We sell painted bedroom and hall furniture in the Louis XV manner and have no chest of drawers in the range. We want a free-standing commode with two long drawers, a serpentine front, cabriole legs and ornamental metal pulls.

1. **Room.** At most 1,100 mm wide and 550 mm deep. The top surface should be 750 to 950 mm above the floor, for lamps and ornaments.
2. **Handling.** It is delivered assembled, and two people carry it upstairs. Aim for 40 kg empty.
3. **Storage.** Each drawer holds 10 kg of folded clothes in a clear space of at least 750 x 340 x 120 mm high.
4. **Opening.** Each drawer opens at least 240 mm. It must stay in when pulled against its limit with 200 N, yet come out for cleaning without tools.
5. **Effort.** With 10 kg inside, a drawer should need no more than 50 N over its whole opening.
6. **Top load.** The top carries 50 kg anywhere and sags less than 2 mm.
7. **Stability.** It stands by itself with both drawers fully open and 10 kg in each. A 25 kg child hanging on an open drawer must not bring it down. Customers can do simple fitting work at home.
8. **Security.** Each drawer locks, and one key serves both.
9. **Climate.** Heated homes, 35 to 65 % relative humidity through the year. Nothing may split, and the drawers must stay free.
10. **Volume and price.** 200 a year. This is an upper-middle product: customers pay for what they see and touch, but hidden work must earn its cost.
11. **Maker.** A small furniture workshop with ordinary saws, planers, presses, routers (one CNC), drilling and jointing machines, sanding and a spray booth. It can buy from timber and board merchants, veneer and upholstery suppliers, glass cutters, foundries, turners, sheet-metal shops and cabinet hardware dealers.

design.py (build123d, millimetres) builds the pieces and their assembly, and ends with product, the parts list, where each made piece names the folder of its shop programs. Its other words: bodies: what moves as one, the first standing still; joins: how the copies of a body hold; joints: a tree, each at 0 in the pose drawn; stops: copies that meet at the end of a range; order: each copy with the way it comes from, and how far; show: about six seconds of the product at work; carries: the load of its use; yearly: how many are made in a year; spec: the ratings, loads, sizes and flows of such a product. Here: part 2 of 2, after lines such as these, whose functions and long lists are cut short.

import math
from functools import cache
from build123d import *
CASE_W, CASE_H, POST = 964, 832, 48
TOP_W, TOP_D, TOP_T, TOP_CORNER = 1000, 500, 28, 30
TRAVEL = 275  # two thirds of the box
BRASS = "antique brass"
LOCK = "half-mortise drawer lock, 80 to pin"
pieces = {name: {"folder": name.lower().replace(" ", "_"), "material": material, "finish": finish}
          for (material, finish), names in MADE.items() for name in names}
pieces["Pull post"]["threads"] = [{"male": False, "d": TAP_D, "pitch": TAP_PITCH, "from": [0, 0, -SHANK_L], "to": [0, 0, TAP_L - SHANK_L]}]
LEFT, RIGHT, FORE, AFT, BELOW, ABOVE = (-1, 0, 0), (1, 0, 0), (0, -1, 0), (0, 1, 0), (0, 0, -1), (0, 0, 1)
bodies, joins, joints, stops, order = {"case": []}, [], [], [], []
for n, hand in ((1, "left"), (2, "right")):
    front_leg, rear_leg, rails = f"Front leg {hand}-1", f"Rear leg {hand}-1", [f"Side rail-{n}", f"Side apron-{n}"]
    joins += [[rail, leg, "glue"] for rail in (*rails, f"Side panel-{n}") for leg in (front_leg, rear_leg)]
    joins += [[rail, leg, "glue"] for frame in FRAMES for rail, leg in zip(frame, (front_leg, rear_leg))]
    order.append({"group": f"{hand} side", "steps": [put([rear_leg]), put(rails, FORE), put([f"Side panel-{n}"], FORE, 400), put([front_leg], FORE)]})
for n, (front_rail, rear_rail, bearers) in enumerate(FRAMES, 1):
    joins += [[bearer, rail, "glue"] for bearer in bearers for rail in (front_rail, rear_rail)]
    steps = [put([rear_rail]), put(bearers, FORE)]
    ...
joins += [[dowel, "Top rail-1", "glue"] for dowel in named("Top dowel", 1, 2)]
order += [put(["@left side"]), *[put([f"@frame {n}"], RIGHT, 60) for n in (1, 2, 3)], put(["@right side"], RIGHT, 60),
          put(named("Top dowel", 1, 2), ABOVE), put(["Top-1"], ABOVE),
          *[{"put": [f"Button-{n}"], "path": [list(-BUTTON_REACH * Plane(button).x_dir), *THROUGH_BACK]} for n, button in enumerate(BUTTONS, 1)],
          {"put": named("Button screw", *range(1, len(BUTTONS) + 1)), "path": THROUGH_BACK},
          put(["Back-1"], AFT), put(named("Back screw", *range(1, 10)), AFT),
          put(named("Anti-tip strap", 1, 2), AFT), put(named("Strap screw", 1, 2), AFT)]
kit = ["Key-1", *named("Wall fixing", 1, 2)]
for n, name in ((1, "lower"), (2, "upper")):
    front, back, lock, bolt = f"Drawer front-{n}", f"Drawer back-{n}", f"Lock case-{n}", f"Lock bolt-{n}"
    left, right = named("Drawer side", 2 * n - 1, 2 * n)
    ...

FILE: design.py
product = {
    "name": "Two-drawer serpentine commode",
    "yearly": 200,
    "pieces": {**pieces,
               "Button screw": {"bought": "WOOD 4x40"}, "Turn button screw": {"bought": "WOOD 4x50"},
               "Strap screw": {"bought": "WOOD 4.5x35"}, "Strike screw": {"bought": "WOOD 3x16"},
               "Back screw": {"bought": "WOOD 3.5x25"}, "Lock screw": {"bought": "WOOD 3x16"},
               "Post screw": {"bought": "ISO7045 M4x20"}, "Wave washer": {"bought": "DIN137 M4"},
               "Washer": {"bought": "large washer 4.3 x 12 x 1", "material": "steel", "finish": "zinc steel", "grams": 0.8},
               "Top dowel": {"bought": "fluted beech dowel 8 x 30", "material": "beech", "finish": "beech", "grams": 1},
               # The chest must be strapped: the free halves are unbuckled and screwed to the wall, the chest is pushed back,
               # and the buckles are closed and drawn tight. Straps and wall fixings are drawn as delivered
               "Anti-tip strap": {"bought": "adjustable anti-tip strap 25 x 300 with quick-release buckle", "material": "webbing", "finish": "black fabric", "grams": 25},
               "Wall fixing": {"bought": "nylon wall plug 8 x 40 with screw 4.5 x 50", "material": "steel", "finish": "zinc steel", "grams": 6},
               "Strike plate": {"bought": "drawer lock strike plate 56 x 24 x 2", "material": "brass", "finish": BRASS, "grams": 20},
               "Escutcheon pin": {"bought": "brass round-head nail 1.4 x 12", "material": "brass", "finish": BRASS, "grams": 0.2},
               "Lock case": {"bought": LOCK, "material": "steel", "finish": "blackened steel", "grams": 160},
               "Lock bolt": {"bought": LOCK, "material": "brass", "finish": BRASS, "grams": 40},
               "Key": {"bought": "cabinet lock key, 50 stem", "material": "brass", "finish": BRASS, "grams": 20}},
    "bodies": bodies,
    "joins": [*joins, *[[copy, "Drawer bottom-2", "rests"] for copy in kit]],
    "joints": joints,
    "stops": stops,
    "order": order,
    "show": [{"move": {"upper left bail": 75, "upper right bail": 75}, "seconds": 0.6},
             {"move": {"upper drawer": TRAVEL}, "seconds": 1.2},
             {"move": {"upper drawer": 0}, "seconds": 1},
             {"move": {"upper left bail": 0, "upper right bail": 0, "lower left bail": 75, "lower right bail": 75}, "seconds": 0.6},
             {"move": {"lower drawer": TRAVEL}, "seconds": 1.2},
             {"move": {"lower drawer": 0}, "seconds": 1},
             {"move": {"lower left bail": 0, "lower right bail": 0}, "seconds": 0.5}],
    "carries": [{"on": ["Top-1"], "newtons": 500}, {"on": ["Drawer bottom-1"], "newtons": 100}, {"on": ["Drawer bottom-2"], "newtons": 100}],
    "spec": {"size": [TOP_W, TOP_D, CASE_H + TOP_T],
             "loads": [{"on": "Bail-3", "newtons": 150, "way": BELOW},  # a hand's pull in the bail's plane, taken as it hangs
                       {"joint": "upper drawer", "newtons": 200}]},  # against the out-stop, as in EN 14749
}
